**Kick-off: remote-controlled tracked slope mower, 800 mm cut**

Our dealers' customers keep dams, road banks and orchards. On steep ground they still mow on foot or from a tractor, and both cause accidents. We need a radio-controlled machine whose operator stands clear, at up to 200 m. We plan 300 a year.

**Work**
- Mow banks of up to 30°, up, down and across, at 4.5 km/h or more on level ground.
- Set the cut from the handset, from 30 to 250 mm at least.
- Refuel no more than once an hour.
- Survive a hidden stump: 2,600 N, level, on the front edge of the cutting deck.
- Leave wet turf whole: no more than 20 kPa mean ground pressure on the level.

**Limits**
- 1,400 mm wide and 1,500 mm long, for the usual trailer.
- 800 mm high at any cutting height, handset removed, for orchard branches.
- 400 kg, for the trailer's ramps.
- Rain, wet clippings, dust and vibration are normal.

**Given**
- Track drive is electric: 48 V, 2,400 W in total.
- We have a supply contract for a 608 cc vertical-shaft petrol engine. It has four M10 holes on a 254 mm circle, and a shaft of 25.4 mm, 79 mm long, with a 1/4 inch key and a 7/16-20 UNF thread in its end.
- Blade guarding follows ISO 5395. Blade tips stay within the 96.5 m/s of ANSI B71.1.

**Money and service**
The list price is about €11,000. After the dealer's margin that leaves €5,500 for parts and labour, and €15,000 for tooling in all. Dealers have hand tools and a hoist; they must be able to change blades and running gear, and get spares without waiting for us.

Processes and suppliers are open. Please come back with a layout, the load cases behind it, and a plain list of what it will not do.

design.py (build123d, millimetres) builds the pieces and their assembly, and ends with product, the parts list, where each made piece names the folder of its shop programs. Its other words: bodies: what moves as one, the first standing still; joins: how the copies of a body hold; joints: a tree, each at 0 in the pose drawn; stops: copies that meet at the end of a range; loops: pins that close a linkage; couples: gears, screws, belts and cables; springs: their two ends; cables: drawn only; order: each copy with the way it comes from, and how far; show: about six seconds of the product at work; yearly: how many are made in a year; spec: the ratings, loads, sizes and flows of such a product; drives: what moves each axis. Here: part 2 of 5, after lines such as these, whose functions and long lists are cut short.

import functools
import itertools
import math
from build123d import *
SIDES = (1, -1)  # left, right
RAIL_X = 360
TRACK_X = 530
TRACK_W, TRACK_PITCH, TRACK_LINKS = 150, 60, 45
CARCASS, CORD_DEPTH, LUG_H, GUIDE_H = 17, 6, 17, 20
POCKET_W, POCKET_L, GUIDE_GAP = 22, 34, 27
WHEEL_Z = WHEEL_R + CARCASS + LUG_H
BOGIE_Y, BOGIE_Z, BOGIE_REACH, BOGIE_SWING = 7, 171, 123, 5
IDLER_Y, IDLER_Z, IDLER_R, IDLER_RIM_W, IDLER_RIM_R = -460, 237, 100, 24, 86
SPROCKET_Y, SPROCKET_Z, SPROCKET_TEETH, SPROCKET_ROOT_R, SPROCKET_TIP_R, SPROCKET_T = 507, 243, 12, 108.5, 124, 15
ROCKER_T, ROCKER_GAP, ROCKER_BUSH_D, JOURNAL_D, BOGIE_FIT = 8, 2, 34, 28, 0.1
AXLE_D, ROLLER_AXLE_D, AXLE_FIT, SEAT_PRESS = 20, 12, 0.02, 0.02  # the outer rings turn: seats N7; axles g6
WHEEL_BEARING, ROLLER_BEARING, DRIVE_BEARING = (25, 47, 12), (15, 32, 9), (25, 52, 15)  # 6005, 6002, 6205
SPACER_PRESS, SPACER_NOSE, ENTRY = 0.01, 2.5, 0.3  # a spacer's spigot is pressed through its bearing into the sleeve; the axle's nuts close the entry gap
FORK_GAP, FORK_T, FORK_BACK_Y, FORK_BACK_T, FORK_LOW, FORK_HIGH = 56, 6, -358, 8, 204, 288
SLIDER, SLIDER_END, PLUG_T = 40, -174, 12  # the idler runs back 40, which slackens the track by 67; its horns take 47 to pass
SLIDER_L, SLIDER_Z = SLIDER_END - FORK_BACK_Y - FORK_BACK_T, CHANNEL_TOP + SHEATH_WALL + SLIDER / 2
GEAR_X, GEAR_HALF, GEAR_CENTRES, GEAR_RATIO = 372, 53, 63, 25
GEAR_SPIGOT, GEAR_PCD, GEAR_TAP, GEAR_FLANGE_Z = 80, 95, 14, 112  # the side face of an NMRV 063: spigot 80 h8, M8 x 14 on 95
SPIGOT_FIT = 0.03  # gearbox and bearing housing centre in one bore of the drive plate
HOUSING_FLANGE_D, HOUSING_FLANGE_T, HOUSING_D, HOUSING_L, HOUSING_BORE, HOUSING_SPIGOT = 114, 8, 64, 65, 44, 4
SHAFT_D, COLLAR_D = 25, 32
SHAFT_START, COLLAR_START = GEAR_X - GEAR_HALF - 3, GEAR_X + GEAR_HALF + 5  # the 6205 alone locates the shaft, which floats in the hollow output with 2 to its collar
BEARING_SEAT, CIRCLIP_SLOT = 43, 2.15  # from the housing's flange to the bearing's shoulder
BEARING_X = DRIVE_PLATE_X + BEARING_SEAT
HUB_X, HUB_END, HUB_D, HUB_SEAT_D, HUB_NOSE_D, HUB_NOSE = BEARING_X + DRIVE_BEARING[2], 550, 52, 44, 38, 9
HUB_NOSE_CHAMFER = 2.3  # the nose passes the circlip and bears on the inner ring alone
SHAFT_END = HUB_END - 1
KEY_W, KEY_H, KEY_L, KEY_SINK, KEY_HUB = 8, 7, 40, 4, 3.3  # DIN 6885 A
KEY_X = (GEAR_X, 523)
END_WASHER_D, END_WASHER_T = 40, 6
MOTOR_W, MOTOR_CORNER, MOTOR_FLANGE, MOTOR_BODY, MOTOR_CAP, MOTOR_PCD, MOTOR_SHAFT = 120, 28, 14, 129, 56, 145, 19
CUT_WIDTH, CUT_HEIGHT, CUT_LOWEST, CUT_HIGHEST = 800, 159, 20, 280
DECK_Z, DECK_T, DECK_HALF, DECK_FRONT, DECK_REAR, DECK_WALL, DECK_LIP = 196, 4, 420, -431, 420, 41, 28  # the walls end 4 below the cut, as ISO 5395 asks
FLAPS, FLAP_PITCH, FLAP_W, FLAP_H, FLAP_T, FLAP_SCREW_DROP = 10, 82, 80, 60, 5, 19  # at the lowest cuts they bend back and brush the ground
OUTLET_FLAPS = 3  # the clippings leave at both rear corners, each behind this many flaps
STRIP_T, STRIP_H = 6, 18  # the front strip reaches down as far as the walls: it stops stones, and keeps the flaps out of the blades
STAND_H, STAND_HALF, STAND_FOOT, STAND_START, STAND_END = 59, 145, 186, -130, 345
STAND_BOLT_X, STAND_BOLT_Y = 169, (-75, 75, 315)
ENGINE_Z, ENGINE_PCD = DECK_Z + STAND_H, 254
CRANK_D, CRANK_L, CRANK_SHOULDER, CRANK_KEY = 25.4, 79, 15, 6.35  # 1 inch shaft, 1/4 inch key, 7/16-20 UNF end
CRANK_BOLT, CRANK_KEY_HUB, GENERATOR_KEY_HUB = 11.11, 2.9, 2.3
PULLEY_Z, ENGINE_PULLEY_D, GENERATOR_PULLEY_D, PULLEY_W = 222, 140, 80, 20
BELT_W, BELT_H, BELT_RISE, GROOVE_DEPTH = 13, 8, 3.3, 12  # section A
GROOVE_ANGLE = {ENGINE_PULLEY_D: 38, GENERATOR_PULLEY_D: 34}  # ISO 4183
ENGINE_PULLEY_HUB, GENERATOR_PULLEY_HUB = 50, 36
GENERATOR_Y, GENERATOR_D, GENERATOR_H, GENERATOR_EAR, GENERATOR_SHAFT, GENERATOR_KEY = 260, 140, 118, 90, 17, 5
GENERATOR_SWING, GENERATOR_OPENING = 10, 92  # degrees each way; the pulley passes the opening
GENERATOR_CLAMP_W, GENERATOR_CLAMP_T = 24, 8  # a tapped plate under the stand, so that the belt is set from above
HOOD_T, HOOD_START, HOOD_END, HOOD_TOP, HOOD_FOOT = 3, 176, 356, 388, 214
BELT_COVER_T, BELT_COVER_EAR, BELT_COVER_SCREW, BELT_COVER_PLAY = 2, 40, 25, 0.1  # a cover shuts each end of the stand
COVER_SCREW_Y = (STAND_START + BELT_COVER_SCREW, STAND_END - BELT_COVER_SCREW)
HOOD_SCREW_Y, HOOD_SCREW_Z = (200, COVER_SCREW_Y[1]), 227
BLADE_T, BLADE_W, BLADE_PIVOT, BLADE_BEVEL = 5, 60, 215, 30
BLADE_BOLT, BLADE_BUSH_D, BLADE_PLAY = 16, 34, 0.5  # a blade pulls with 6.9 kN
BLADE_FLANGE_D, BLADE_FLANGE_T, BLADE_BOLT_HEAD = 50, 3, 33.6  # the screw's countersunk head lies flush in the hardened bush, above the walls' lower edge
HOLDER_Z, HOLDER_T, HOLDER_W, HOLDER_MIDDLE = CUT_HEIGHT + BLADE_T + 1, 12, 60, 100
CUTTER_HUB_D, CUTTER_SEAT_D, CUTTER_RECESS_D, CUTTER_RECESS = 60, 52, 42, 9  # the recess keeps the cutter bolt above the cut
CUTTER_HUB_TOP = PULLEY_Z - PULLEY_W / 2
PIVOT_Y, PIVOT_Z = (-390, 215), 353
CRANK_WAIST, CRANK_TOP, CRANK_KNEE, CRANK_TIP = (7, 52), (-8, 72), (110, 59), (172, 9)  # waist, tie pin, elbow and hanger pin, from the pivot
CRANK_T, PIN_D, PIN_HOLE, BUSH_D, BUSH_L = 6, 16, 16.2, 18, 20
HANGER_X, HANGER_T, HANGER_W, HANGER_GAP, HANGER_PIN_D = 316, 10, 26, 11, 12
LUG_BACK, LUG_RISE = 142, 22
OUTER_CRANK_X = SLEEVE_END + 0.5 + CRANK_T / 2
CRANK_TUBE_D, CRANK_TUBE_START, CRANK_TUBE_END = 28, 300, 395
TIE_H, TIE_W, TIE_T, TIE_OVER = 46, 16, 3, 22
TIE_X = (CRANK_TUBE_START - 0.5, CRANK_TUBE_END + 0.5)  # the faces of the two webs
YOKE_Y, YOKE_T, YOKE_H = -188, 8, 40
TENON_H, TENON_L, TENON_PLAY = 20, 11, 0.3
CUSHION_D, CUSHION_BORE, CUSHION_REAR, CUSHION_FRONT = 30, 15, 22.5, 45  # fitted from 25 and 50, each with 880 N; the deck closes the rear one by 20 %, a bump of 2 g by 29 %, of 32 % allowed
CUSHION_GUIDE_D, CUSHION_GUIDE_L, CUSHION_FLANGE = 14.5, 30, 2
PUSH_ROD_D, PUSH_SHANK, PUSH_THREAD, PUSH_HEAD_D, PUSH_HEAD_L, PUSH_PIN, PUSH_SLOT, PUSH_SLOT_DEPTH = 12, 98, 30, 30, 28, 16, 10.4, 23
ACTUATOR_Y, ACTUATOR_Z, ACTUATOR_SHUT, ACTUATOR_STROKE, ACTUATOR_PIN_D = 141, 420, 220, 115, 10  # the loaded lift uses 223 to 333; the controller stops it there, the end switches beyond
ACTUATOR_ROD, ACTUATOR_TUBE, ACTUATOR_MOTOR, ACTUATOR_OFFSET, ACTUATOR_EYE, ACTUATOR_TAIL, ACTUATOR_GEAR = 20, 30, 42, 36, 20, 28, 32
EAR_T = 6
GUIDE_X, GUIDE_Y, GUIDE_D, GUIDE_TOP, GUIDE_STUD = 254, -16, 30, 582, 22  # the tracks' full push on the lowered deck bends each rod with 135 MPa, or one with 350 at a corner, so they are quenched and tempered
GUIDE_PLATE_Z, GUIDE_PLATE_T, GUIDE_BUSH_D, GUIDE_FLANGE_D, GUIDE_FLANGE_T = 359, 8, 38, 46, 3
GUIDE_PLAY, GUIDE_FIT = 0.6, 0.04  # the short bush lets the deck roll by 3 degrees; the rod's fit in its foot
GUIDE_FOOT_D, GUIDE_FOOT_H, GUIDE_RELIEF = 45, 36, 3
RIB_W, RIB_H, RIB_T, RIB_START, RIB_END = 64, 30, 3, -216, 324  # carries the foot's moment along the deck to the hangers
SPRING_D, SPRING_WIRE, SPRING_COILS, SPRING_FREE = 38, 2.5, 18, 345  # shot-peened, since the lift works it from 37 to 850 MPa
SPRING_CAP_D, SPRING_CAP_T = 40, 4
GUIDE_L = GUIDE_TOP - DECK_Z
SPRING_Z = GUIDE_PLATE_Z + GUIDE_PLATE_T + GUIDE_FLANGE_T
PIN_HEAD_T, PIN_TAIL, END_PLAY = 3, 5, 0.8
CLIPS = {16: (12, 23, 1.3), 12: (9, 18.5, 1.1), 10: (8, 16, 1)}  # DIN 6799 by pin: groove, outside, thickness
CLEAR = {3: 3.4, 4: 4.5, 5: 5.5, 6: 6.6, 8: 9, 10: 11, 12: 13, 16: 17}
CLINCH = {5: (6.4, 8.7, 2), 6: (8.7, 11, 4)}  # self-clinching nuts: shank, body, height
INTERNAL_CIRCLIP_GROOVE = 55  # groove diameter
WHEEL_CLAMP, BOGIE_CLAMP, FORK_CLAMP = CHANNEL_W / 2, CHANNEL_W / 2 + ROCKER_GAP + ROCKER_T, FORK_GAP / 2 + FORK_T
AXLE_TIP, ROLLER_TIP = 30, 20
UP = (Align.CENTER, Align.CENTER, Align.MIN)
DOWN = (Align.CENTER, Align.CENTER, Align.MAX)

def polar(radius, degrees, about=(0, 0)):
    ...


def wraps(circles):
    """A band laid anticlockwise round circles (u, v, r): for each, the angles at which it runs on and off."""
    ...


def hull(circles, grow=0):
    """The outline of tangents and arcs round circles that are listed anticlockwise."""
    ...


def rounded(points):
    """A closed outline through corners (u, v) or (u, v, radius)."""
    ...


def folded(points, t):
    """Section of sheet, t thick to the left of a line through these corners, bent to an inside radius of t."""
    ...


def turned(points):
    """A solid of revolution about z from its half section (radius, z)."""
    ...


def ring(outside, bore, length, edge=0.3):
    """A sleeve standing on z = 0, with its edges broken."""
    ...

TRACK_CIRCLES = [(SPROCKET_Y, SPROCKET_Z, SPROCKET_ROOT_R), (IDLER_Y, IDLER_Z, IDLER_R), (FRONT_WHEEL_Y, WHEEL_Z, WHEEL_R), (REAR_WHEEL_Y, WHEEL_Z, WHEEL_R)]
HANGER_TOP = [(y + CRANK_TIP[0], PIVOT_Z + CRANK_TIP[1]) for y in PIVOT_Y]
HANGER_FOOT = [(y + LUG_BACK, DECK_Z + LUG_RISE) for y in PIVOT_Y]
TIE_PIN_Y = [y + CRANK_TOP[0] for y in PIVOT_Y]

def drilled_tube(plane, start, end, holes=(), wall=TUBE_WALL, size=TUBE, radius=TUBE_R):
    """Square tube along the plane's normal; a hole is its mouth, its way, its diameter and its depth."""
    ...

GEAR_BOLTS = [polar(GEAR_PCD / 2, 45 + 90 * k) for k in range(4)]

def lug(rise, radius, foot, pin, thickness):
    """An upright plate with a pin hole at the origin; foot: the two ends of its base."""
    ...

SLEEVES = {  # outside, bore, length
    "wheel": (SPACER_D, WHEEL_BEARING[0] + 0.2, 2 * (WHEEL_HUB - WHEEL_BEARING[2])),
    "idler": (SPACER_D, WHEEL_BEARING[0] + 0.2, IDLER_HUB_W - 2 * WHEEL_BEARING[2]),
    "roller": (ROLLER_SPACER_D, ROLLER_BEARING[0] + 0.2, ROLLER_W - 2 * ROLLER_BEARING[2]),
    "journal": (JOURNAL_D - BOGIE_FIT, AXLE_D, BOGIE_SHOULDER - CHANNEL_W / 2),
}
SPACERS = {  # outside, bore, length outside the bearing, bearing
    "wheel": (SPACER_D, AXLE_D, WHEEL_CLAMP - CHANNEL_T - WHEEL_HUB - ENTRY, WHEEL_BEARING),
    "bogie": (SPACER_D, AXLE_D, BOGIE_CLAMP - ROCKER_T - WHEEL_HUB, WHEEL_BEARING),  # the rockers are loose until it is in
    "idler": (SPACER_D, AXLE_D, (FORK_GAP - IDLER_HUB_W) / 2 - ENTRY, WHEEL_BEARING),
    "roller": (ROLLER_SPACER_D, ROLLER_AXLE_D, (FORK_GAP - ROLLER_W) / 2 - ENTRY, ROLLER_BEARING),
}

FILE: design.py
AXLES = {  # diameter, half length, length of the thread at each end
    "wheel": (AXLE_D, WHEEL_CLAMP + AXLE_TIP, AXLE_TIP + 2),
    "bogie": (AXLE_D, BOGIE_CLAMP + AXLE_TIP, AXLE_TIP + 2),
    "idler": (AXLE_D, FORK_CLAMP + AXLE_TIP, AXLE_TIP + 2),
    "roller": (ROLLER_AXLE_D, FORK_CLAMP + ROLLER_TIP, ROLLER_TIP + 2),
}


def make_wheel_sleeve():
    return ring(*SLEEVES["wheel"])


def make_idler_sleeve():
    return ring(*SLEEVES["idler"])


def make_roller_sleeve():
    return ring(*SLEEVES["roller"])


def spacer_outline(outside, bore, length, bearing):
    """From the spigot's tip to the outer face; the bearing's face is z = 0."""
    spigot, tip = (bearing[0] + SPACER_PRESS) / 2, -bearing[2] - SPACER_NOSE
    return [(spigot - 0.5, tip), (spigot, tip + 0.5), (spigot, 0), (outside / 2, 0), (outside / 2, length - 1), (outside / 2 - 1, length)]


def spacer(outside, bore, length, bearing):
    """It stays in its bearing while the wheel is put in, and keeps the sleeve in line for the axle."""
    outline = spacer_outline(outside, bore, length, bearing)
    return turned(outline + lead_in(bore, outline[0][1], length))


def make_wheel_spacer():
    return spacer(*SPACERS["wheel"])


def make_bogie_spacer():
    return spacer(*SPACERS["bogie"])


def make_idler_spacer():
    return spacer(*SPACERS["idler"])


def make_roller_spacer():
    return spacer(*SPACERS["roller"])


def axle(d, half, thread):
    with BuildPart() as stud:
        Cylinder((d - AXLE_FIT) / 2, 2 * half)
        chamfer(stud.edges().filter_by(GeomType.CIRCLE), d / 10)
    return stud.part


def make_wheel_axle():
    return axle(*AXLES["wheel"])


def make_bogie_axle():
    return axle(*AXLES["bogie"])


def make_idler_axle():
    return axle(*AXLES["idler"])


def make_roller_axle():
    return axle(*AXLES["roller"])


def make_bogie_journal():
    """Clamped by the pivot's nut; it is 0.3 longer than the rocker needs"""
    return ring(*SLEEVES["journal"])


def make_rocker():
    drop, boss = WHEEL_Z - BOGIE_Z, 20
    with BuildPart() as rocker:
        with BuildSketch(Plane.YZ):
            for s in SIDES:
                add(hull([(0, 0, boss + 5), (s * BOGIE_REACH, drop, boss)]))
            Circle(ROCKER_BUSH_D / 2, mode=Mode.SUBTRACT)
            with Locations(*[(s * BOGIE_REACH, drop) for s in SIDES]):
                Circle(AXLE_D / 2 + 0.2, mode=Mode.SUBTRACT)
        extrude(amount=ROCKER_T / 2, both=True)
    return rocker.part


ROCKER_FLANGE_D, ROCKER_FLANGE_T, ROCKER_PRESS = 42, ROCKER_GAP - 0.5, 0.05


def make_rocker_bush():
    r, bore = (ROCKER_BUSH_D + ROCKER_PRESS) / 2, JOURNAL_D / 2
    return turned([(bore, -ROCKER_FLANGE_T), (ROCKER_FLANGE_D / 2, -ROCKER_FLANGE_T), (ROCKER_FLANGE_D / 2, 0), (r, 0), (r, ROCKER_T - 0.5), (r - 0.5, ROCKER_T), (bore, ROCKER_T)])


def make_fork_cheek():
    back = FORK_BACK_Y - IDLER_Y
    with BuildPart() as cheek:
        with BuildSketch(Plane.YZ):
            add(rounded([(back, FORK_LOW - IDLER_Z), (back, FORK_HIGH - IDLER_Z), (-26, 22, 22), (-26, -24, 22)]))
            Circle(AXLE_D / 2 + 0.2, mode=Mode.SUBTRACT)
        extrude(amount=FORK_T / 2, both=True)
    return cheek.part


def make_fork_back():
    with BuildPart() as back:
        with BuildSketch(Plane.XZ):
            with Locations((0, (FORK_LOW + FORK_HIGH) / 2 - SLIDER_Z)):
                RectangleRounded(2 * FORK_CLAMP + 8, FORK_HIGH - FORK_LOW + 4, 3)
            Circle(5, mode=Mode.SUBTRACT)  # vent for the slider
        extrude(amount=-FORK_BACK_T)
    return back.part


def make_tension_slider():
    return drilled_tube(Plane.ZX, 0, SLIDER_L, size=SLIDER)


def make_slider_plug():
    with BuildPart() as plug:
        with BuildSketch():
            RectangleRounded(SLIDER - 3, SLIDER - 3, 4.5)
        extrude(amount=PLUG_T)
        Hole(16 / 2)
    return plug.part


# Track drives

def make_sprocket():
    """Twelve teeth for a rubber track of 60 mm pitch."""
    with BuildPart() as wheel:
        with BuildSketch():
            Circle(SPROCKET_ROOT_R)
            with PolarLocations(0, SPROCKET_TEETH):
                add(rounded([(SPROCKET_ROOT_R - 4, -14), (SPROCKET_TIP_R, -6, 4), (SPROCKET_TIP_R, 6, 4), (SPROCKET_ROOT_R - 4, 14)]))
            with PolarLocations(0, 4):
                add(rounded([(34, 0, 8), (*polar(90, -30), 10), (84, 0, 40), (*polar(90, 30), 10)]), mode=Mode.SUBTRACT)
            Circle(HUB_SEAT_D / 2 + 0.1, mode=Mode.SUBTRACT)
        extrude(amount=SPROCKET_T / 2, both=True)
    return wheel.part


def keyed(section, bore, width, depth):
    """A turned hub with a broached keyway toward +x."""
    with BuildPart() as hub:
        add(turned(section))
        Box(bore / 2 + depth, width, 400, align=(Align.MIN, Align.CENTER, Align.CENTER), mode=Mode.SUBTRACT)
    return hub.part


def lead_in(bore, low, high):
    """A bore with a chamfer at each mouth, from the top down."""
    return [(bore / 2 + 0.5, high), (bore / 2, high - 0.5), (bore / 2, low + 0.5), (bore / 2 + 0.5, low)]


SPROCKET_HUB = [(HUB_NOSE_D / 2 - HUB_NOSE_CHAMFER, 0), (HUB_NOSE_D / 2, HUB_NOSE_CHAMFER), (HUB_NOSE_D / 2, HUB_NOSE), (HUB_D / 2, HUB_NOSE), (HUB_D / 2, TRACK_X - SPROCKET_T / 2 - HUB_X),
                (HUB_SEAT_D / 2, TRACK_X - SPROCKET_T / 2 - HUB_X), (HUB_SEAT_D / 2, HUB_END - HUB_X - 1), (HUB_SEAT_D / 2 - 1, HUB_END - HUB_X)]


def make_sprocket_hub():
    return keyed(SPROCKET_HUB + lead_in(SHAFT_D, 0, HUB_END - HUB_X), SHAFT_D, KEY_W, KEY_HUB)


SHAFT_FIT, SHAFT_PRESS, SHAFT_TAP, SHAFT_DRILL = 0.03, 0.01, 24, 30  # it slides in hub and hollow output; the bearing's seat is k5


def make_drive_shaft():
    with BuildPart() as shaft:
        Cylinder((SHAFT_D - SHAFT_FIT) / 2, SHAFT_END - SHAFT_START, align=UP)
        chamfer(shaft.edges().filter_by(GeomType.CIRCLE), 1)
        with Locations((0, 0, COLLAR_START - SHAFT_START)):
            Cylinder(COLLAR_D / 2, BEARING_X - COLLAR_START, align=UP)
            Cylinder((SHAFT_D + SHAFT_PRESS) / 2, HUB_X - COLLAR_START - 1, align=UP)
        with Locations((0, 0, SHAFT_END - SHAFT_START)):
            Cylinder(10 / 2, SHAFT_TAP, align=DOWN, mode=Mode.SUBTRACT)
            Cylinder(8.5 / 2, SHAFT_DRILL, align=DOWN, mode=Mode.SUBTRACT)
        with BuildSketch(Plane.YZ.offset(SHAFT_D / 2 - KEY_SINK)):
            with Locations(*[(0, x - SHAFT_START) for x in KEY_X]):
                SlotOverall(KEY_L, KEY_W, rotation=90)
        extrude(amount=KEY_H, mode=Mode.SUBTRACT)
    return shaft.part


SPIGOT_R = (GEAR_SPIGOT - SPIGOT_FIT) / 2
HOUSING_OUTSIDE = [(SPIGOT_R - 0.5, -HOUSING_SPIGOT), (SPIGOT_R, 0.5 - HOUSING_SPIGOT), (SPIGOT_R, 0), (HOUSING_FLANGE_D / 2, 0),
                   (HOUSING_FLANGE_D / 2, HOUSING_FLANGE_T), (HOUSING_D / 2 + 3, HOUSING_FLANGE_T), (HOUSING_D / 2, HOUSING_FLANGE_T + 3), (HOUSING_D / 2, HOUSING_L - 1), (HOUSING_D / 2 - 1, HOUSING_L)]
SEAT_R, SEAT_END = DRIVE_BEARING[1] / 2 + 0.01, BEARING_SEAT + DRIVE_BEARING[2]  # H7: the outer ring stands still, between the shoulder and a circlip
HOUSING_INSIDE = [(SEAT_R + 1, HOUSING_L), (SEAT_R, HOUSING_L - 1), (SEAT_R, BEARING_SEAT), (HOUSING_BORE / 2, BEARING_SEAT), (HOUSING_BORE / 2, -HOUSING_SPIGOT)]


def make_bearing_housing():
    with BuildPart() as housing:
        add(turned(HOUSING_OUTSIDE + HOUSING_INSIDE))
        with Locations((0, 0, SEAT_END)):
            Cylinder(INTERNAL_CIRCLIP_GROOVE / 2, CIRCLIP_SLOT, align=UP, mode=Mode.SUBTRACT)
        with Locations(*GEAR_BOLTS):
            Hole(CLEAR[8] / 2)
    return housing.part


def make_end_washer():
    return ring(END_WASHER_D, 11.5, END_WASHER_T, 0)


# Deck and cutter

FLAP_X = [(k - (FLAPS - 1) / 2) * FLAP_PITCH for k in range(FLAPS)]
OUTLET_X = FLAP_X[-OUTLET_FLAPS:]
OUTLET_MIDDLE, OUTLET_FLAP_X = sum(OUTLET_X) / OUTLET_FLAPS, [s * x for s in SIDES for x in OUTLET_X]
FLAP_SCREW_Z = DECK_Z - FLAP_SCREW_DROP
STAND_BOLTS = [(s * STAND_BOLT_X, y) for s in SIDES for y in STAND_BOLT_Y]
ENGINE_BOLTS = [polar(ENGINE_PCD / 2, 45 + 90 * k) for k in range(4)]


def make_deck():
    bend = 2 * DECK_T
    with BuildPart() as deck:
        with BuildSketch(Plane.XZ.offset(-DECK_FRONT - bend)):
            add(folded([(DECK_HALF, -DECK_WALL), (DECK_HALF, 0), (-DECK_HALF, 0), (-DECK_HALF, -DECK_WALL)], DECK_T))
        extrude(amount=DECK_FRONT - DECK_REAR + 2 * bend)
        with BuildSketch(Plane.YZ):
            add(folded([(DECK_REAR, -DECK_WALL), (DECK_REAR, 0), (DECK_FRONT, 0), (DECK_FRONT, -DECK_LIP)], DECK_T))
        extrude(amount=DECK_HALF - bend, both=True)
        with BuildSketch():
            Circle(CUTTER_HUB_D / 2 + 3)
            with Locations(*STAND_BOLTS):
                Circle(CLEAR[10] / 2)
            with Locations(*[(s * GUIDE_X, GUIDE_Y) for s in SIDES]):
                Circle(CLEAR[12] / 2)
        extrude(amount=-DECK_T, mode=Mode.SUBTRACT)
        with BuildSketch(Plane.XZ.offset(-DECK_FRONT)):
            with Locations(*[(x, -FLAP_SCREW_DROP) for x in FLAP_X]):
                Circle(CLEAR[6] / 2)
        extrude(amount=-DECK_T, mode=Mode.SUBTRACT)
        with BuildSketch(Plane.XZ.offset(-DECK_REAR)):  # the outlets
            with Locations(*[(s * DECK_HALF, -DECK_LIP) for s in SIDES]):
                RectangleRounded(2 * (DECK_HALF - OUTLET_X[0]) + FLAP_PITCH, DECK_WALL, 5, align=(Align.CENTER, Align.MAX))
            with Locations(*[(x, -FLAP_SCREW_DROP) for x in OUTLET_FLAP_X]):
                Circle(CLEAR[6] / 2)
        extrude(amount=DECK_T, mode=Mode.SUBTRACT)
    return deck.part


def make_deck_lug():
    return lug(LUG_RISE, 15, (-22, 22), HANGER_PIN_D, CRANK_T)


def make_deck_rib():
    """A pan, welded upside down to the deck; the guide foot's axis is the origin"""
    bend, half, front, rear = 2 * RIB_T, RIB_W / 2, RIB_START - GUIDE_Y, RIB_END - GUIDE_Y
    with BuildPart() as rib:
        with BuildSketch(Plane.XZ.offset(-front - bend)):
            add(folded([(half, 0), (half, RIB_H), (-half, RIB_H), (-half, 0)], RIB_T))
        extrude(amount=front - rear + 2 * bend)
        with BuildSketch(Plane.YZ):
            add(folded([(rear, 0), (rear, RIB_H), (front, RIB_H), (front, 0)], RIB_T))
        extrude(amount=half - bend, both=True)
        Hole(GUIDE_FOOT_D / 2 + 0.1)
    return rib.part


def guide_foot_bore(d):
    """From the mouth down; the boring head runs out in the relief."""
    return [(GUIDE_D / 2 + 1, GUIDE_FOOT_H), (d / 2, GUIDE_FOOT_H - 1 - (GUIDE_D - d) / 2), (d / 2, GUIDE_RELIEF), (GUIDE_D / 2 + 1, GUIDE_RELIEF), (GUIDE_D / 2 + 1, 0)]


def make_guide_foot():
    """A socket, welded to deck and rib; both are then bored in one setting, so that the rods stand parallel"""
    r = GUIDE_FOOT_D / 2
    return turned([(r, 0), (r, GUIDE_FOOT_H - 1), (r - 1, GUIDE_FOOT_H), *guide_foot_bore(GUIDE_D)])


def make_flap():
    """Its screw hole is the origin."""
    top = DECK_Z - 2 * DECK_T - FLAP_SCREW_Z
    with BuildPart() as flap:
        with BuildSketch(Plane.XZ):
            with Locations((0, top - FLAP_H / 2)):
                RectangleRounded(FLAP_W, FLAP_H, 2)
            Circle(CLEAR[6] / 2, mode=Mode.SUBTRACT)
        extrude(amount=-FLAP_T)
    return flap.part


def tapped_strip(flaps, below):
    """Clamps a row of flaps; it reaches so far below their screws."""
    with BuildPart() as strip:
        with BuildSketch():
            with Locations((0, -STRIP_H / 2)):
                RectangleRounded(flaps * FLAP_PITCH - 10, STRIP_H / 2 + below, 2, align=(Align.CENTER, Align.MIN))
        extrude(amount=STRIP_T)
        with GridLocations(FLAP_PITCH, 0, flaps, 1):
            Hole(6 / 2)
    return strip.part


def make_flap_strip():
    return tapped_strip(FLAPS, DECK_WALL - FLAP_SCREW_DROP)


def make_outlet_strip():
    return tapped_strip(OUTLET_FLAPS, STRIP_H / 2)


def make_engine_stand():
    with BuildPart() as stand:
        with BuildSketch(Plane.XZ.offset(-STAND_START)):
            add(folded([(STAND_FOOT, DECK_T), (STAND_HALF, DECK_T), (STAND_HALF, STAND_H), (-STAND_HALF, STAND_H), (-STAND_HALF, DECK_T), (-STAND_FOOT, DECK_T)], DECK_T))
        extrude(amount=STAND_START - STAND_END)
        with BuildSketch():
            Circle(40)
            with Locations((0, GENERATOR_Y)):
                Circle(GENERATOR_OPENING / 2)
            with Locations(*STAND_BOLTS, *ENGINE_BOLTS, (-GENERATOR_EAR, GENERATOR_Y)):
                Circle(CLEAR[10] / 2)
            SlotArc(CenterArc((-GENERATOR_EAR, GENERATOR_Y), 2 * GENERATOR_EAR, -GENERATOR_SWING, 2 * GENERATOR_SWING, mode=Mode.PRIVATE), CLEAR[10])  # the generator swings here to tighten its belt
        extrude(amount=STAND_H, mode=Mode.SUBTRACT)
        with BuildSketch(Plane.YZ):
            with Locations((HOOD_SCREW_Y[0], HOOD_SCREW_Z - DECK_Z)):
                Circle(CLINCH[6][0] / 2)
            with Locations(*[(y, HOOD_SCREW_Z - DECK_Z) for y in COVER_SCREW_Y]):
                Circle(CLEAR[6] / 2)
        extrude(amount=STAND_FOOT, both=True, mode=Mode.SUBTRACT)
    return stand.part


BELT_COVER_HALF = STAND_HALF - DECK_T - BELT_COVER_PLAY


def make_belt_cover():
    """Its face is y = 0; the ears reach toward +y, inside the stand"""
    half = BELT_COVER_HALF
    with BuildPart() as cover:
        with BuildSketch(Plane.XY.offset(1)):
            add(folded([(-half, BELT_COVER_EAR), (-half, 0), (half, 0), (half, BELT_COVER_EAR)], BELT_COVER_T))
        extrude(amount=STAND_H - 2 * DECK_T - 1)
        with BuildSketch(Plane.YZ):
            with Locations((BELT_COVER_SCREW, HOOD_SCREW_Z - DECK_Z)):
                Circle(CLINCH[6][0] / 2)
        extrude(amount=STAND_HALF, both=True, mode=Mode.SUBTRACT)
    return cover.part


def make_generator_clamp():
    """Takes both of the generator's bolts and swings with it"""
    with BuildPart() as clamp:
        with BuildSketch():
            SlotArc(CenterArc((0, 0), GENERATOR_EAR, 180, 180, mode=Mode.PRIVATE), GENERATOR_CLAMP_W)
        extrude(amount=GENERATOR_CLAMP_T)
        with GridLocations(2 * GENERATOR_EAR, 0, 2, 1):
            Hole(10 / 2)
    return clamp.part


def make_generator_hood():
    half, bend = STAND_HALF + HOOD_T, 2 * HOOD_T
    with BuildPart() as hood:
        with BuildSketch(Plane.XZ.offset(-HOOD_START)):
            add(folded([(half, HOOD_FOOT - HOOD_TOP), (half, 0), (-half, 0), (-half, HOOD_FOOT - HOOD_TOP)], HOOD_T))
        extrude(amount=HOOD_START - HOOD_END + bend)
        with BuildSketch(Plane.YZ):
            add(folded([(HOOD_END, ENGINE_Z + 30 - HOOD_TOP), (HOOD_END, 0), (HOOD_START, 0)], HOOD_T))
        extrude(amount=half - bend, both=True)
        with BuildSketch(Plane.YZ):
            with Locations(((HOOD_START + HOOD_END) / 2, -66)):
                with GridLocations(18, 52, 8, 2):
                    SlotOverall(44, 7, rotation=90)
            with Locations(*[(y, HOOD_SCREW_Z - HOOD_TOP) for y in HOOD_SCREW_Y]):
                Circle(CLEAR[6] / 2)
        extrude(amount=STAND_FOOT, both=True, mode=Mode.SUBTRACT)
    return hood.part


def pulley_section(pitch_d, hub_d):
    """Outside of a pulley for a section A belt; the groove's middle is z = 0, the hub points up."""
    rim, half, top = pitch_d / 2 + BELT_RISE, PULLEY_W / 2, ENGINE_Z - CRANK_SHOULDER - PULLEY_Z
    root = BELT_W / 2 - GROOVE_DEPTH * math.tan(math.radians(GROOVE_ANGLE[pitch_d] / 2))
    return [(rim - 0.5, -half), (rim, 0.5 - half), (rim, -BELT_W / 2), (rim - GROOVE_DEPTH, -root), (rim - GROOVE_DEPTH, root), (rim, BELT_W / 2),
            (rim, half - 0.5), (rim - 0.5, half), (hub_d / 2, half), (hub_d / 2, top)]


PULLEY_TOP = ENGINE_Z - CRANK_SHOULDER - PULLEY_Z


def make_engine_pulley():
    return keyed(pulley_section(ENGINE_PULLEY_D, ENGINE_PULLEY_HUB) + lead_in(CRANK_D, -PULLEY_W / 2, PULLEY_TOP), CRANK_D, CRANK_KEY, CRANK_KEY_HUB)


def make_generator_pulley():
    return keyed(pulley_section(GENERATOR_PULLEY_D, GENERATOR_PULLEY_HUB) + lead_in(GENERATOR_SHAFT, -PULLEY_W / 2, PULLEY_TOP), GENERATOR_SHAFT, GENERATOR_KEY, GENERATOR_KEY_HUB)


CUTTER_HUB = [(CUTTER_SEAT_D / 2, 0), (CUTTER_SEAT_D / 2, HOLDER_T), (CUTTER_HUB_D / 2, HOLDER_T), (CUTTER_HUB_D / 2, CUTTER_HUB_TOP - HOLDER_Z - 1), (CUTTER_HUB_D / 2 - 1, CUTTER_HUB_TOP - HOLDER_Z)]
CUTTER_BORE = [*lead_in(CRANK_D, CUTTER_RECESS, CUTTER_HUB_TOP - HOLDER_Z), (CUTTER_RECESS_D / 2, CUTTER_RECESS), (CUTTER_RECESS_D / 2, 0)]


def make_cutter_hub():
    return keyed(CUTTER_HUB + CUTTER_BORE, CRANK_D, CRANK_KEY, CRANK_KEY_HUB)


def make_blade_holder():
    with BuildPart() as holder:
        with BuildSketch():
            add(hull([(BLADE_PIVOT, 0, HOLDER_W / 2), (0, 0, HOLDER_MIDDLE / 2)]))
            mirror(about=Plane.YZ)
            Circle(CUTTER_SEAT_D / 2 + 0.1, mode=Mode.SUBTRACT)
        extrude(amount=HOLDER_T)
        with GridLocations(2 * BLADE_PIVOT, 0, 2, 1):
            Hole(BLADE_BOLT / 2)
    return holder.part


BLADE_TIP = math.sqrt((CUT_WIDTH / 2) ** 2 - (BLADE_W / 2) ** 2) - BLADE_PIVOT


def blade_blank():
    half = BLADE_W / 2
    with BuildPart() as blank:
        with BuildSketch():
            add(rounded([(-half, -half, half - 1), (BLADE_TIP, -half), (BLADE_TIP, half, 8), (-half, half, half - 1)]))
            Circle(BLADE_BUSH_D / 2 + 0.2, mode=Mode.SUBTRACT)
        extrude(amount=BLADE_T)
    return blank.part


def make_blade():
    """Swings on its bush; the leading edge is ground along its length"""
    half = BLADE_W / 2
    with BuildPart() as blade:
        add(blade_blank())
        with BuildSketch(Plane.YZ):
            Polygon((-half, 0), (-half + 2 * BLADE_T / math.tan(math.radians(BLADE_BEVEL)), 2 * BLADE_T), (-half, 2 * BLADE_T), align=None)
        extrude(amount=CUT_WIDTH, both=True, mode=Mode.SUBTRACT)
    return blade.part


BLADE_BUSH_H = HOLDER_Z - CUT_HEIGHT + BLADE_PLAY + BLADE_FLANGE_T
BLADE_BUSH = [(BLADE_BUSH_D / 2 - 0.3, BLADE_BUSH_H), (BLADE_BUSH_D / 2, BLADE_BUSH_H - 0.3), (BLADE_BUSH_D / 2, BLADE_FLANGE_T, BLADE_PLAY), (BLADE_FLANGE_D / 2, BLADE_FLANGE_T),
              (BLADE_FLANGE_D / 2, 2), (BLADE_FLANGE_D / 2 - 2, 0)]
BLADE_SINK = [(BLADE_BOLT_HEAD / 2, 0), (CLEAR[BLADE_BOLT] / 2, (BLADE_BOLT_HEAD - CLEAR[BLADE_BOLT]) / 2), (CLEAR[BLADE_BOLT] / 2, BLADE_BUSH_H)]


def make_blade_bush():
    """Its flange carries the blade and shields the screw's head; the underside is z = 0"""
    return turned(BLADE_BUSH + BLADE_SINK)


# Deck lift

def make_crank_arm():
    """The bell crank: pivot at the origin, the tie pin above it, the hanger pin behind."""
    with BuildPart() as arm:
        with BuildSketch(Plane.YZ) as outline:
            for ends in itertools.pairwise([(0, 0, 17), (*CRANK_WAIST, 14), (*CRANK_TOP, 21), (*CRANK_KNEE, 19), (*CRANK_TIP, 14)]):
                add(hull(list(ends)))
            for crook in (Vector(CRANK_WAIST) + (-14, -4), Vector(CRANK_WAIST) + (14, -3), Vector(CRANK_KNEE) + (-8, -18)):
                fillet(outline.vertices().sort_by_distance(crook)[0], 8)
            Circle(PIN_HOLE / 2, mode=Mode.SUBTRACT)
            with Locations(CRANK_TOP):
                Circle(CRANK_TUBE_D / 2 + 0.1, mode=Mode.SUBTRACT)
            with Locations(CRANK_TIP):
                Circle(HANGER_PIN_D / 2 + 0.1, mode=Mode.SUBTRACT)
        extrude(amount=CRANK_T / 2, both=True)
    return arm.part


def make_crank_cheek():
    with BuildPart() as cheek:
        with BuildSketch(Plane.YZ):
            add(hull([(0, 0, 18), (*CRANK_TOP, 20)]))
            Circle(PIN_HOLE / 2, mode=Mode.SUBTRACT)
            with Locations(CRANK_TOP):
                Circle(CRANK_TUBE_D / 2 + 0.1, mode=Mode.SUBTRACT)
        extrude(amount=CRANK_T / 2, both=True)
    return cheek.part


def make_crank_tube():
    return ring(CRANK_TUBE_D, BUSH_D, CRANK_TUBE_END - CRANK_TUBE_START, 0.5)


def make_hanger():
    foot = (HANGER_FOOT[0][0] - HANGER_TOP[0][0], HANGER_FOOT[0][1] - HANGER_TOP[0][1])
    with BuildPart() as link:
        with BuildSketch(Plane.YZ):
            add(hull([(0, 0, HANGER_W / 2), (*foot, HANGER_W / 2)]))
            with Locations((0, 0), foot):
                Circle(HANGER_PIN_D / 2 + 0.1, mode=Mode.SUBTRACT)
        extrude(amount=HANGER_T / 2, both=True)
    return link.part

def make_tie_bar():
    """A channel, open toward +x; the front tie pin is the origin. Turned about its length it serves on both sides."""
    span, half = PIVOT_Y[1] - PIVOT_Y[0], TIE_H / 2
    with BuildPart() as bar:
        with BuildSketch(Plane.XZ.offset(TIE_OVER)):
            add(folded([(TIE_W, half), (0, half), (0, -half), (TIE_W, -half)], TIE_T))
        extrude(amount=-span - 2 * TIE_OVER)
        with BuildSketch(Plane.YZ):
            with Locations((0, 0), (span, 0)):
                Circle(PIN_HOLE / 2)
            with Locations((YOKE_Y + YOKE_T / 2 - TIE_PIN_Y[0], 0)):
                Rectangle(YOKE_T + TENON_PLAY, TENON_H + TENON_PLAY)
        extrude(amount=TIE_T, mode=Mode.SUBTRACT)
    return bar.part


YOKE_X = sum(TIE_X) / 2


def make_yoke():
    """The cross plate that the actuator pushes through its springs; its tenons pass through both tie bars."""
    span = TIE_X[1] - TIE_X[0]
    with BuildPart() as yoke:
        with BuildSketch(Plane.XZ):
            Rectangle(span, YOKE_H)
            RectangleRounded(span + 2 * TENON_L, TENON_H, 3)
            with Locations((RAIL_X - YOKE_X, 0)):
                Circle(CUSHION_GUIDE_D / 2 + 0.15, mode=Mode.SUBTRACT)
        extrude(amount=-YOKE_T)
    return yoke.part


CUSHION_GUIDE_BORE = PUSH_ROD_D + 0.2
CUSHION_GUIDE = [(CUSHION_GUIDE_D / 2 - 0.5, CUSHION_GUIDE_L), (CUSHION_GUIDE_D / 2, CUSHION_GUIDE_L - 0.5), (CUSHION_GUIDE_D / 2, 0), (CUSHION_D / 2, 0), (CUSHION_D / 2, -CUSHION_FLANGE)]


def make_cushion_guide():
    """Keeps the push rod from cocking; the rear spring presses its flange on the yoke"""
    return turned(CUSHION_GUIDE + [(CUSHION_GUIDE_BORE / 2, -CUSHION_FLANGE), (CUSHION_GUIDE_BORE / 2, CUSHION_GUIDE_L)])


def make_push_rod():
    """An M12 stem with a forked head; the head's underside is z = 0."""
    with BuildPart() as rod:
        Cylinder(PUSH_ROD_D / 2, PUSH_SHANK, align=DOWN)
        Cylinder(PUSH_HEAD_D / 2, PUSH_HEAD_L, align=UP)
        chamfer(rod.edges().group_by(Axis.Z)[0] + rod.edges().group_by(Axis.Z)[-1], 1.2)
        with Locations((0, 0, PUSH_HEAD_L)):
            Box(PUSH_SLOT, 2 * PUSH_HEAD_D, PUSH_SLOT_DEPTH, align=DOWN, mode=Mode.SUBTRACT)
        with Locations(Plane((0, 0, PUSH_PIN), z_dir=(1, 0, 0))):
            Hole(ACTUATOR_PIN_D / 2)
    return rod.part


PINS = {  # diameter, and the grip between head and clip
    "pivot": (PIN_D, OUTER_CRANK_X + CRANK_T / 2 - (HANGER_X - HANGER_GAP / 2 - CRANK_T) + END_PLAY),
    "tie": (PIN_D, TIE_X[1] - TIE_X[0] + 2 * TIE_T + END_PLAY),
    "hanger": (HANGER_PIN_D, HANGER_GAP + 2 * CRANK_T + END_PLAY),
    "actuator": (ACTUATOR_PIN_D, ACTUATOR_EYE + 1 + 2 * EAR_T + END_PLAY),
    "fork": (ACTUATOR_PIN_D, PUSH_HEAD_D + END_PLAY),
}
PIN_FIT = 0.05


def clip_pin(d, grip):
    """A headed pin with a groove for an E-clip; the head's underside is z = 0 and the shank points to -z."""
    groove, _, clip = CLIPS[d]
    with BuildPart() as pin:
        Cylinder((d - PIN_FIT) / 2, grip + PIN_TAIL - 1, align=DOWN)
        Cylinder(d / 2 + 4, PIN_HEAD_T, align=UP)
        chamfer(pin.edges().group_by(Axis.Z)[0] + pin.edges().group_by(Axis.Z)[-1], 0.8)
        with BuildSketch(Plane.XY.offset(-grip)):
            Circle(d)
            Circle(groove / 2, mode=Mode.SUBTRACT)
        extrude(amount=-clip - 0.1, mode=Mode.SUBTRACT)
    return pin.part


def make_pivot_pin():
    return clip_pin(*PINS["pivot"])


def make_tie_pin():
    return clip_pin(*PINS["tie"])


def make_hanger_pin():
    return clip_pin(*PINS["hanger"])


def make_actuator_pin():
    return clip_pin(*PINS["actuator"])


def make_fork_pin():
    return clip_pin(*PINS["fork"])


GUIDE_TAP, GUIDE_DRILL = 26, 33


def make_guide_rod():
    """Stands on the deck, tapped M12 below; the M12 stud on top takes the spring's cap."""
    with BuildPart() as rod:
        Cylinder((GUIDE_D - GUIDE_FIT) / 2, GUIDE_L, align=UP)
        with Locations((0, 0, GUIDE_L)):
            Cylinder(12 / 2, GUIDE_STUD, align=UP)
        chamfer(rod.edges().group_by(Axis.Z)[-1], 1.2)
        chamfer([e for e in rod.edges().filter_by(GeomType.CIRCLE) if e.radius > GUIDE_D / 2 - 1], 1)
        Cylinder(12 / 2, GUIDE_TAP, align=UP, mode=Mode.SUBTRACT)
        Cylinder(10.2 / 2, GUIDE_DRILL, align=UP, mode=Mode.SUBTRACT)
    return rod.part


GUIDE_BORE, GUIDE_SEAT_R = GUIDE_D + GUIDE_PLAY, (GUIDE_BUSH_D + 0.09) / 2
GUIDE_BUSH = [(GUIDE_BUSH_D / 2 - 0.8, -GUIDE_PLATE_T), (GUIDE_SEAT_R, 0.8 - GUIDE_PLATE_T), (GUIDE_SEAT_R, 0), (GUIDE_FLANGE_D / 2, 0), (GUIDE_FLANGE_D / 2, GUIDE_FLANGE_T)]


def make_guide_bush():
    """Guides the rod; the spring stands on its flange and holds it down"""
    return turned(GUIDE_BUSH + lead_in(GUIDE_BORE, -GUIDE_PLATE_T, GUIDE_FLANGE_T))


def make_spring_cap():
    return ring(SPRING_CAP_D, CLEAR[12], SPRING_CAP_T, 0)


def make_deck_spring():
    return ring(SPRING_D, SPRING_D - 2 * SPRING_WIRE, GUIDE_TOP - SPRING_Z, 0)


# Bought units

def track_stations(step):
    """Planes on the track's inner face, one a pitch, beginning step pitches after the first tooth of the sprocket; z points outward."""
    runs = []
    for k, ((u, v, r), (on, off)) in enumerate(zip(TRACK_CIRCLES, wraps(TRACK_CIRCLES))):
        nu, nv, nr = TRACK_CIRCLES[(k + 1) % len(TRACK_CIRCLES)]
        runs.append(((r + CORD_DEPTH) * math.radians(off - on), (u, v), (u, v), r, r, on, off))
        runs.append((math.dist(polar(r, off, (u, v)), polar(nr, off, (nu, nv))), (u, v), (nu, nv), r, nr, off, off))
    planes, pitch = [], sum(run[0] for run in runs) / TRACK_LINKS
    for link in range(TRACK_LINKS):
        way = (link + step) * pitch
        for length, a, b, ra, rb, on, off in runs:
            if way <= length:
                break
            way -= length
        f = way / length
        angle = on + f * (off - on)
        point = polar(ra + f * (rb - ra), angle, (a[0] + f * (b[0] - a[0]), a[1] + f * (b[1] - a[1])))
        planes.append(Plane((0, *point), (1, 0, 0), (0, *polar(1, angle))))
    return planes


def track_lug(side):
    """A cranked bar of the tread, from the middle row of pockets to the edge."""
    line, half, sunk = [(side * x, y) for x, y in ((GUIDE_GAP / 2, 7), (30, 7), (44, -7), (56, -7), (TRACK_W / 2 - 0.5, 1))], 15.5, 9
    with BuildPart() as bar:
        with BuildSketch(Plane.XY.offset(CARCASS - sunk)):
            Polygon(*[(x, y - side * half) for x, y in line], *[(x, y + side * half) for x, y in line[::-1]], align=None)
        extrude(amount=sunk + LUG_H)
        draft(bar.faces().filter_by(Plane.XY, reverse=True), Plane.XY.offset(CARCASS - sunk), 16)
    return bar.part


def guide_horns():
    """The two horns of a steel core; idler and carrier roller run between them."""
    with BuildPart() as horn:
        with BuildSketch(Plane.YZ):
            Polygon((12, 4), (-12, 4), (-5.5, -GUIDE_H), (5.5, -GUIDE_H), align=None)
        extrude(amount=GUIDE_GAP, both=True)
        with BuildSketch(Plane.XZ):
            Polygon((GUIDE_GAP / 2, 4), (GUIDE_GAP / 2, -GUIDE_H), (GUIDE_GAP / 2 + 7, -GUIDE_H), (GUIDE_GAP, 4), align=None)
            mirror(about=Plane.YZ)
        extrude(amount=12, both=True, mode=Mode.INTERSECT)
    return horn.part


def make_track():
    with BuildPart() as track:
        with BuildSketch(Plane.YZ):
            add(hull(TRACK_CIRCLES, CARCASS))
            add(hull(TRACK_CIRCLES), mode=Mode.SUBTRACT)
        extrude(amount=TRACK_W / 2, both=True)
        with Locations(*track_stations(0)):
            Box(POCKET_W, POCKET_L, 2 * CARCASS + 10, mode=Mode.SUBTRACT)
        left, right, horns = track_lug(1), track_lug(-1), guide_horns()
        add([*[at * left for at in track_stations(0.25)], *[at * right for at in track_stations(0.75)],
             *[at * horns for at in track_stations(0.5)]], clean=False)
        split(bisect_by=Plane.XY)  # the lugs flatten on the ground
    return track.part


def inner_ring(bearing):
    bore, outside, width = bearing
    return ring(bore + 0.32 * (outside - bore), bore, width, 0)


def outer_ring(bearing):
    """With the balls and seals."""
    bore, outside, width = bearing
    return ring(outside, bore + 0.32 * (outside - bore) + 0.2, width)


WORM_D, WORM_WHEEL_D, WORM_WHEEL_W = 34, 91, 30


def make_gearbox_case():
    """The output axis is x; the worm stands behind it."""
    side = GEAR_HALF - 6
    with BuildPart() as case:
        with BuildSketch(Plane.YZ):
            with Locations((15, 0)):
                RectangleRounded(174, 144, 10)
        extrude(amount=side, both=True)
        with BuildSketch(Plane.XY.offset(-60)):  # cooling ribs
            with Locations((0, -72), (0, 102)):
                with GridLocations(14, 0, 6, 1):
                    Rectangle(8, 12)
        extrude(amount=120, mode=Mode.SUBTRACT)
        Cylinder(57, 2 * GEAR_HALF, rotation=(0, 90, 0))
        with BuildSketch(Plane.YZ):
            Circle(SPIGOT_R)
        extrude(amount=GEAR_HALF + 3, both=True)
        with Locations((0, GEAR_CENTRES, 0)):
            Cylinder(36, GEAR_FLANGE_Z - 12, align=UP)
        with BuildSketch(Plane.XY.offset(GEAR_FLANGE_Z)):
            with Locations((0, GEAR_CENTRES)):
                RectangleRounded(MOTOR_W + 4, MOTOR_W + 4, 10)
                with PolarLocations(MOTOR_PCD / 2, 4, 45):
                    Circle(8 / 2, mode=Mode.SUBTRACT)
        extrude(amount=-14)
        with Locations((0, GEAR_CENTRES, GEAR_FLANGE_Z)):
            Cylinder(110 / 2, 4, align=DOWN, mode=Mode.SUBTRACT)  # the motor's register
            Cylinder(WORM_D / 2 + 0.1, GEAR_FLANGE_Z + 60.2, align=DOWN, mode=Mode.SUBTRACT)
        Cylinder(WORM_WHEEL_D / 2 + 4, WORM_WHEEL_W + 0.2, rotation=(0, 90, 0), mode=Mode.SUBTRACT)
        Cylinder(20.1, 4 * GEAR_HALF, rotation=(0, 90, 0), mode=Mode.SUBTRACT)
        for s in SIDES:
            with BuildSketch(Plane.YZ.offset(s * GEAR_HALF)):
                with Locations(*GEAR_BOLTS):
                    Circle(8 / 2)
            extrude(amount=-s * GEAR_TAP, mode=Mode.SUBTRACT)
    return case.part


def make_gearbox_wheel():
    """Hollow output, 25 H7 with an 8 mm keyway; the teeth are left out"""
    half = GEAR_HALF + 3
    upper = [(WORM_WHEEL_D / 2, WORM_WHEEL_W / 2), (20, WORM_WHEEL_W / 2), (20, half), (SHAFT_D / 2, half)]
    return keyed([(r, -z) for r, z in upper[::-1]] + upper, SHAFT_D, KEY_W, KEY_HUB)


def make_gearbox_worm():
    """Its hollow end takes the motor's shaft and key; the thread is left out"""
    with BuildPart() as worm:
        with Locations((0, 0, -3.5)):
            Cylinder(WORM_D / 2, GEAR_FLANGE_Z + 56.5, align=DOWN)
            Cylinder(MOTOR_SHAFT / 2, 40, align=DOWN, mode=Mode.SUBTRACT)
            Box(MOTOR_SHAFT / 2 + 2.8, 6, 40, align=(Align.MIN, Align.CENTER, Align.MAX), mode=Mode.SUBTRACT)
    return worm.part


def motor_section(width):
    half, flat = width / 2, width / 2 - MOTOR_CORNER - (width - MOTOR_W)
    return rounded([(*p, 5) for p in ((half, -flat), (half, flat), (flat, half), (-flat, half), (-half, flat), (-half, -flat), (-flat, -half), (flat, -half))])


MOTOR_LEAD_Z = MOTOR_BODY - 10


def make_motor_stator():
    """The ribbed case with its flange, the windings and the Hall sensors."""
    with BuildPart() as stator:
        with BuildSketch():
            add(motor_section(MOTOR_W))
        extrude(amount=MOTOR_BODY)
        with BuildSketch(Plane.XY.offset(MOTOR_FLANGE)):
            with PolarLocations(MOTOR_W / 2, 4):
                with GridLocations(0, 9, 1, 7):
                    Rectangle(7, 4.5)
        extrude(amount=MOTOR_BODY - MOTOR_FLANGE - 20, mode=Mode.SUBTRACT)
        with BuildSketch():
            RectangleRounded(MOTOR_W + 4, MOTOR_W + 4, 10)
            with PolarLocations(MOTOR_PCD / 2, 4, 45):
                Circle(CLEAR[8] / 2, mode=Mode.SUBTRACT)
        extrude(amount=MOTOR_FLANGE)
        Cylinder(109.96 / 2, 3.3, align=DOWN)
        with Locations(Plane((0, -MOTOR_W / 2, MOTOR_LEAD_Z), z_dir=(0, -1, 0))):
            Cylinder(8, 5, align=UP)
        with Locations((0, 0, 20)):
            Cylinder(31, 90, align=UP, mode=Mode.SUBTRACT)
        Cylinder(12.6, 3 * MOTOR_BODY, mode=Mode.SUBTRACT)
    return stator.part


def make_motor_rotor():
    with BuildPart() as rotor:
        add(turned([(0, -42), (MOTOR_SHAFT / 2 - 0.5, -42), (MOTOR_SHAFT / 2, -41.5), (MOTOR_SHAFT / 2, -3.5), (12.5, -3.5), (12.5, 20.2), (30.5, 20.2), (30.5, 109.8),
                    (12.5, 109.8), (12.5, MOTOR_BODY + 32), (0, MOTOR_BODY + 32)]))
        with Locations((0, 0, -8)):
            Box(MOTOR_SHAFT / 2 + 2.5, 6, 30, align=(Align.MIN, Align.CENTER, Align.MAX))  # key
    return rotor.part


def make_motor_brake():
    """Spring applied: coil, armature and friction plate"""
    return turned([(12.6, 0), (46, 0), (46, 5), (40, 5), (40, 11), (46, 11), (46, 36), (12.6, 36)])


def make_motor_cap():
    with BuildPart() as cap:
        with BuildSketch():
            add(motor_section(MOTOR_W + 2))
        extrude(amount=MOTOR_CAP)
        fillet(cap.edges().group_by(Axis.Z)[-1], 4)
        with BuildSketch():
            add(motor_section(MOTOR_W + 2))
            offset(amount=-3)
        extrude(amount=MOTOR_CAP - 3, mode=Mode.SUBTRACT)
        with BuildSketch(Plane.XY.offset(MOTOR_CAP)):
            add(grille(14, 48, 4, 4, 6, 5))
        extrude(amount=-3, mode=Mode.SUBTRACT)
        with PolarLocations(MOTOR_W / 2 + 1, 4):
            with Locations((0, 0, 12)):
                Cylinder(4, 3, rotation=(0, 90, 0))  # the cap's screws
        with Locations((0, 0, MOTOR_CAP)):
            Cylinder(8, 1.5, align=UP)  # the grille's boss
    return cap.part


def grille(inner, outer, rings, slot, spokes, spoke):
    """Openings of a round guard: rings of slots between spokes."""
    with BuildSketch() as openings:
        for k in range(rings):
            radius = outer - k * (outer - inner - slot) / (rings - 1)
            Circle(radius)
            Circle(radius - slot, mode=Mode.SUBTRACT)
        with PolarLocations(outer / 2 + 1, spokes):
            Rectangle(outer + 2, spoke, mode=Mode.SUBTRACT)
    return openings.sketch


# The engine, about its mounting face: 608 cc, one cylinder lying toward the front
SHROUD_FOOT, SHROUD_TOP, SCREEN_FOOT, SCREEN_TOP, SCREEN_R = 140, 246, 263, 293, 103
SHROUD_ROWS = ((SHROUD_FOOT, 0, 0), (180, 0, 10), (210, 3, 30), (232, 12, 62), (SHROUD_TOP, 30, 108))  # height, drawn in all round, nose drawn back
CLEANER_X, CLEANER_Y, CLEANER_FOOT, CLEANER_SEAM = 172, -182, 112, 150
FUEL_PUMP_AT, DIPSTICK_AT, STARTER_AT = (143, 40, 190), (112, 128), (-152, 66)


def shroud_plan(inset, nose):
    r = 142 - inset
    right = [(68 - inset / 2, nose - 310), (103 - inset, nose - 288), (110 - inset, nose / 2 - 200), (119 - inset, -95), *(polar(r, a) for a in (-8, 25, 58))]
    with BuildSketch() as plan:
        with BuildLine():
            Spline((0, nose - 311), *right, (0, r), *[(-x, y) for x, y in right[::-1]], periodic=True)
        make_face()
    return plan.sketch


def shroud_band(sunk):
    """The raised band that runs from the fan screen down over the nose."""
    with BuildPart() as band:
        with BuildSketch(Plane.YZ):
            with BuildLine():
                nose, crest = (sunk - 320, SHROUD_FOOT), (0, 258 - sunk)
                Polyline(nose, (0, SHROUD_FOOT), crest)
                Spline(crest, (-135, 256 - sunk), (-235, 243 - sunk), (sunk - 296, 204 - sunk / 2), nose, tangents=((-1, 0), (-0.12, -1)))
            make_face()
        extrude(amount=SCREEN_R, both=True)
        with BuildSketch(Plane.XY.offset(SHROUD_FOOT)):
            right = [(66, -330), (72, -160, 400), (SCREEN_R - 3, -1)]
            add(rounded(right + [(-x, *rest) for x, *rest in right[::-1]]))
        extrude(amount=SCREEN_FOOT, mode=Mode.INTERSECT)
    return band.part


def make_engine_shroud():
    with BuildPart() as crown:
        add(shroud_band(0))
        with BuildSketch(Plane.XY.offset(SHROUD_FOOT)):
            add(rounded([(-46, -226, 5), (46, -226, 5), (56, -134, 5), (-56, -134, 5)]))  # the plate's recess
            with Locations((0, -284)):
                with GridLocations(17, 0, 7, 1):
                    Rectangle(3, 96)  # grooves down the nose
        extrude(amount=SCREEN_FOOT, mode=Mode.SUBTRACT)
        add(shroud_band(2))
    with BuildPart() as shroud:
        for z, inset, nose in SHROUD_ROWS:
            with BuildSketch(Plane.XY.offset(z)):
                add(shroud_plan(inset, nose))
        loft()
        add(crown.part)
        add(turned([(0, 230), (124, 230), (117, 254, 8), (SCREEN_R + 4, SCREEN_FOOT), (0, SCREEN_FOOT)]))
        with Locations((0, 0, SHROUD_FOOT)):
            Cylinder(120, 80, align=UP, mode=Mode.SUBTRACT)
            Cylinder(SCREEN_R - 10, 200, align=UP, mode=Mode.SUBTRACT)
    return shroud.part


def make_fan_screen():
    height = SCREEN_TOP - SCREEN_FOOT
    with BuildPart() as screen:
        add(turned([(SCREEN_R - 4, 0), (SCREEN_R + 1, 0), (SCREEN_R, height, 3), (0, height), (0, height - 3), (SCREEN_R - 4, height - 3)]))
        with BuildSketch(Plane.XY.offset(height)):
            add(grille(22, SCREEN_R - 8, 8, 5, 12, 4))
        extrude(amount=-3, mode=Mode.SUBTRACT)
        with BuildSketch(Plane.XY.offset(4)):
            with PolarLocations(SCREEN_R, 60):
                Rectangle(14, 5)
        extrude(amount=height - 10, mode=Mode.SUBTRACT)
    return screen.part


def make_engine_block():
    with BuildPart() as block:
        with BuildSketch():
            RectangleRounded(220, 220, 22)
        extrude(amount=24)
        Cylinder(122, SHROUD_FOOT, align=UP)
        with Locations((0, -190, 85)):
            Box(96, 190, 96)  # barrel
            with GridLocations(0, 14, 1, 8):
                Box(150, 5, 110)  # cooling fins
        with BuildSketch(Plane.XZ.offset(250)):
            with Locations((0, 80)):
                RectangleRounded(140, 116, 14)  # head
        extrude(amount=36)
        with BuildSketch(Plane.XZ.offset(286)):
            with Locations((0, 78)):
                RectangleRounded(110, 92, 18)  # valve cover
        extrude(amount=26, taper=10)
        with Locations((0, -268, 80)):
            Cylinder(15, 2 * 128, rotation=(0, 90, 0))  # inlet and exhaust
        with Locations((150, -268, 50)):
            Cylinder(26, CLEANER_FOOT - 50, align=UP)  # carburettor
        with Locations((*DIPSTICK_AT, 40)):
            Cylinder(11, 140, align=UP)  # oil filler
        with Locations(Location((*[0.8 * v for v in DIPSTICK_AT], 50), (0, 0, math.degrees(math.atan2(*DIPSTICK_AT[::-1]))))):
            Box(64, 18, 20)
        with Locations((STARTER_AT[0] + 20, STARTER_AT[1] - 8, SHROUD_FOOT - 6)):
            Box(90, 50, 12)  # starter flange
        with Locations(Plane((100, 10, 60), z_dir=(1, 0, 0))):
            Cylinder(36, 28, align=UP)  # oil filter pad
        with Locations((0, 0, 20)):
            Cylinder(90, 100, align=UP, mode=Mode.SUBTRACT)  # crank chamber
        Cylinder(17.6, 2 * SHROUD_FOOT, mode=Mode.SUBTRACT)
        with Locations(*ENGINE_BOLTS):
            Cylinder(10 / 2, 24, align=UP, mode=Mode.SUBTRACT)
    return block.part


CRANK_KEY_Z, CRANK_KEY_L, CRANK_TAP = -47, 56, 36


def make_crankshaft():
    """With its webs, flywheel and fan"""
    r = CRANK_D / 2 - 0.01
    with BuildPart() as shaft:
        add(turned([(0, CRANK_TAP - CRANK_L), (CRANK_BOLT / 2, CRANK_TAP - CRANK_L), (CRANK_BOLT / 2, -CRANK_L), (r - 1, -CRANK_L), (r, 1 - CRANK_L), (r, -CRANK_SHOULDER), (17.5, -CRANK_SHOULDER),
                    (17.5, 20.2), (70, 20.2), (70, 48), (17.5, 48), (17.5, 92), (70, 92), (70, 119.8), (17.5, 119.8), (17.5, 146), (110, 146), (110, 186), (24, 186), (24, 214), (0, 214)]))
        with PolarLocations(70, 12):
            with Locations((0, 0, 186)):
                Box(70, 3, 28, align=UP)
        with BuildSketch(Plane.YZ.offset(CRANK_D / 2 - 3.6)):
            with Locations((0, CRANK_KEY_Z)):
                SlotOverall(CRANK_KEY_L, CRANK_KEY, rotation=90)
        extrude(amount=CRANK_KEY, mode=Mode.SUBTRACT)
    return shaft.part


def make_air_cleaner():
    rows = ((CLEANER_FOOT, 84, -108, 104), (CLEANER_SEAM, 96, -118, 114), (188, 93, -112, 114), (216, 84, -88, 111), (232, 62, -40, 98))  # height, width, front, rear
    with BuildPart() as cleaner:
        for z, width, front, rear in rows:
            with BuildSketch(Plane.XY.offset(z)):
                with Locations((0, (front + rear) / 2)):
                    RectangleRounded(width, rear - front, 0.36 * width)
        loft()
        with BuildSketch(Plane.XY.offset(CLEANER_SEAM - 3)):
            with Locations((0, -2)):
                RectangleRounded(101, 237, 37)  # rim of the lid
        extrude(amount=6)
        with BuildSketch(Plane.YZ.offset(44), Plane.YZ.offset(-54)):  # a flute along each flank of the lid
            add(rounded([(-62, 168), (70, 174, 3), (70, 184, 3)]))
        extrude(amount=10, mode=Mode.SUBTRACT)
        with BuildSketch(Plane.XY.offset(230)):  # raised panel
            with Locations((0, 30)):
                RectangleRounded(44, 116, 14)
        extrude(amount=4, taper=30)
        with Locations((0, -84, 192)):
            Cone(22, 28, 50, align=UP, mode=Mode.SUBTRACT)
        with BuildSketch(Plane.XY.offset(192)):  # the lid's knob
            with Locations((0, -84)):
                Circle(17)
                with PolarLocations(19, 6):
                    Circle(4.5, mode=Mode.SUBTRACT)
        extrude(amount=36)
    return cleaner.part


def make_muffler():
    """With its wire guard and outlet."""
    with BuildPart() as muffler:
        with Locations((-168, -205, 75)):
            Box(80, 180, 110)
            fillet(muffler.edges(), 22)
        with Locations((-130, -268, 80)):
            Cylinder(15, 4, rotation=(0, 90, 0))
        with BuildSketch(Plane.XZ.offset(135), Plane.XZ.offset(165), Plane.XZ.offset(195), Plane.XZ.offset(225)):
            with Locations((-172, 80)):
                RectangleRounded(92, 128, 16)
                RectangleRounded(84, 120, 12, mode=Mode.SUBTRACT)
        extrude(amount=4)
        with Locations((-216, -182, 50), (-216, -182, 110), (-172, -182, 142)):
            Box(3, 110, 3)
        with Locations(Plane((-168, -310, 20), z_dir=(0, 1, 1))):  # turned down, away from the lamp's lead
            Cylinder(12, 44, align=UP)
            Cylinder(10, 30, align=UP, mode=Mode.SUBTRACT)
    return muffler.part


STARTER_POST = (STARTER_AT[0] - 8, STARTER_AT[1] + 44, 50)


def make_starter():
    with BuildPart() as starter:
        with Locations((*STARTER_AT, SHROUD_FOOT - 12)):
            Cylinder(36, 100, align=DOWN)
            fillet(starter.edges().group_by(Axis.Z)[0], 6)
        with Locations(Plane(STARTER_POST, z_dir=(0, -1, 0))):
            Cylinder(4, 14, align=UP)
    return starter.part


def make_oil_filter():
    return turned([(0, 0), (34, 0), (34, 66, 9), (0, 66)])


def make_dipstick_cap():
    with BuildPart() as cap:
        Cylinder(17, 14, align=UP)
        with Locations((0, 0, 14)):
            Box(34, 9, 24, align=UP)
        fillet(cap.edges().group_by(Axis.Z)[-1].filter_by(Axis.Y), 10)
    return cap.part


FUEL_INLET = (FUEL_PUMP_AT[0] + 14, FUEL_PUMP_AT[1] + 42, FUEL_PUMP_AT[2] - 18)


def make_fuel_pump():
    """On the governor's bracket, which stands on the oil filter's pad."""
    x, y, z = FUEL_PUMP_AT
    with BuildPart() as pump:
        with Locations((x + 1.5, y - 22, 96)):
            Box(3, 96, 122, align=UP)
        with Locations((x - 10, 10, 96)):
            Box(22, 20, 4, align=UP)
        with Locations(Plane((x + 3, y, z), z_dir=(1, 0, 0))):
            Cylinder(28, 16, align=UP)
            Cylinder(15, 24, align=UP)
            with PolarLocations(22, 4, 45):
                Cylinder(3.5, 19, align=UP)
        with Locations(Plane(FUEL_INLET, z_dir=(0, -1, 0))):
            Cylinder(3.5, 30, align=UP)
    return pump.part


def make_choke_lever():
    x, y, z = FUEL_PUMP_AT
    with BuildPart() as lever:
        with Locations((x, y + 20, 218)):
            Box(14, 26, 36, align=UP)
        fillet(lever.edges().group_by(Axis.Z)[-1], 4)
    return lever.part


GENERATOR_PLUG = (0, GENERATOR_D / 2 + 10, 20)
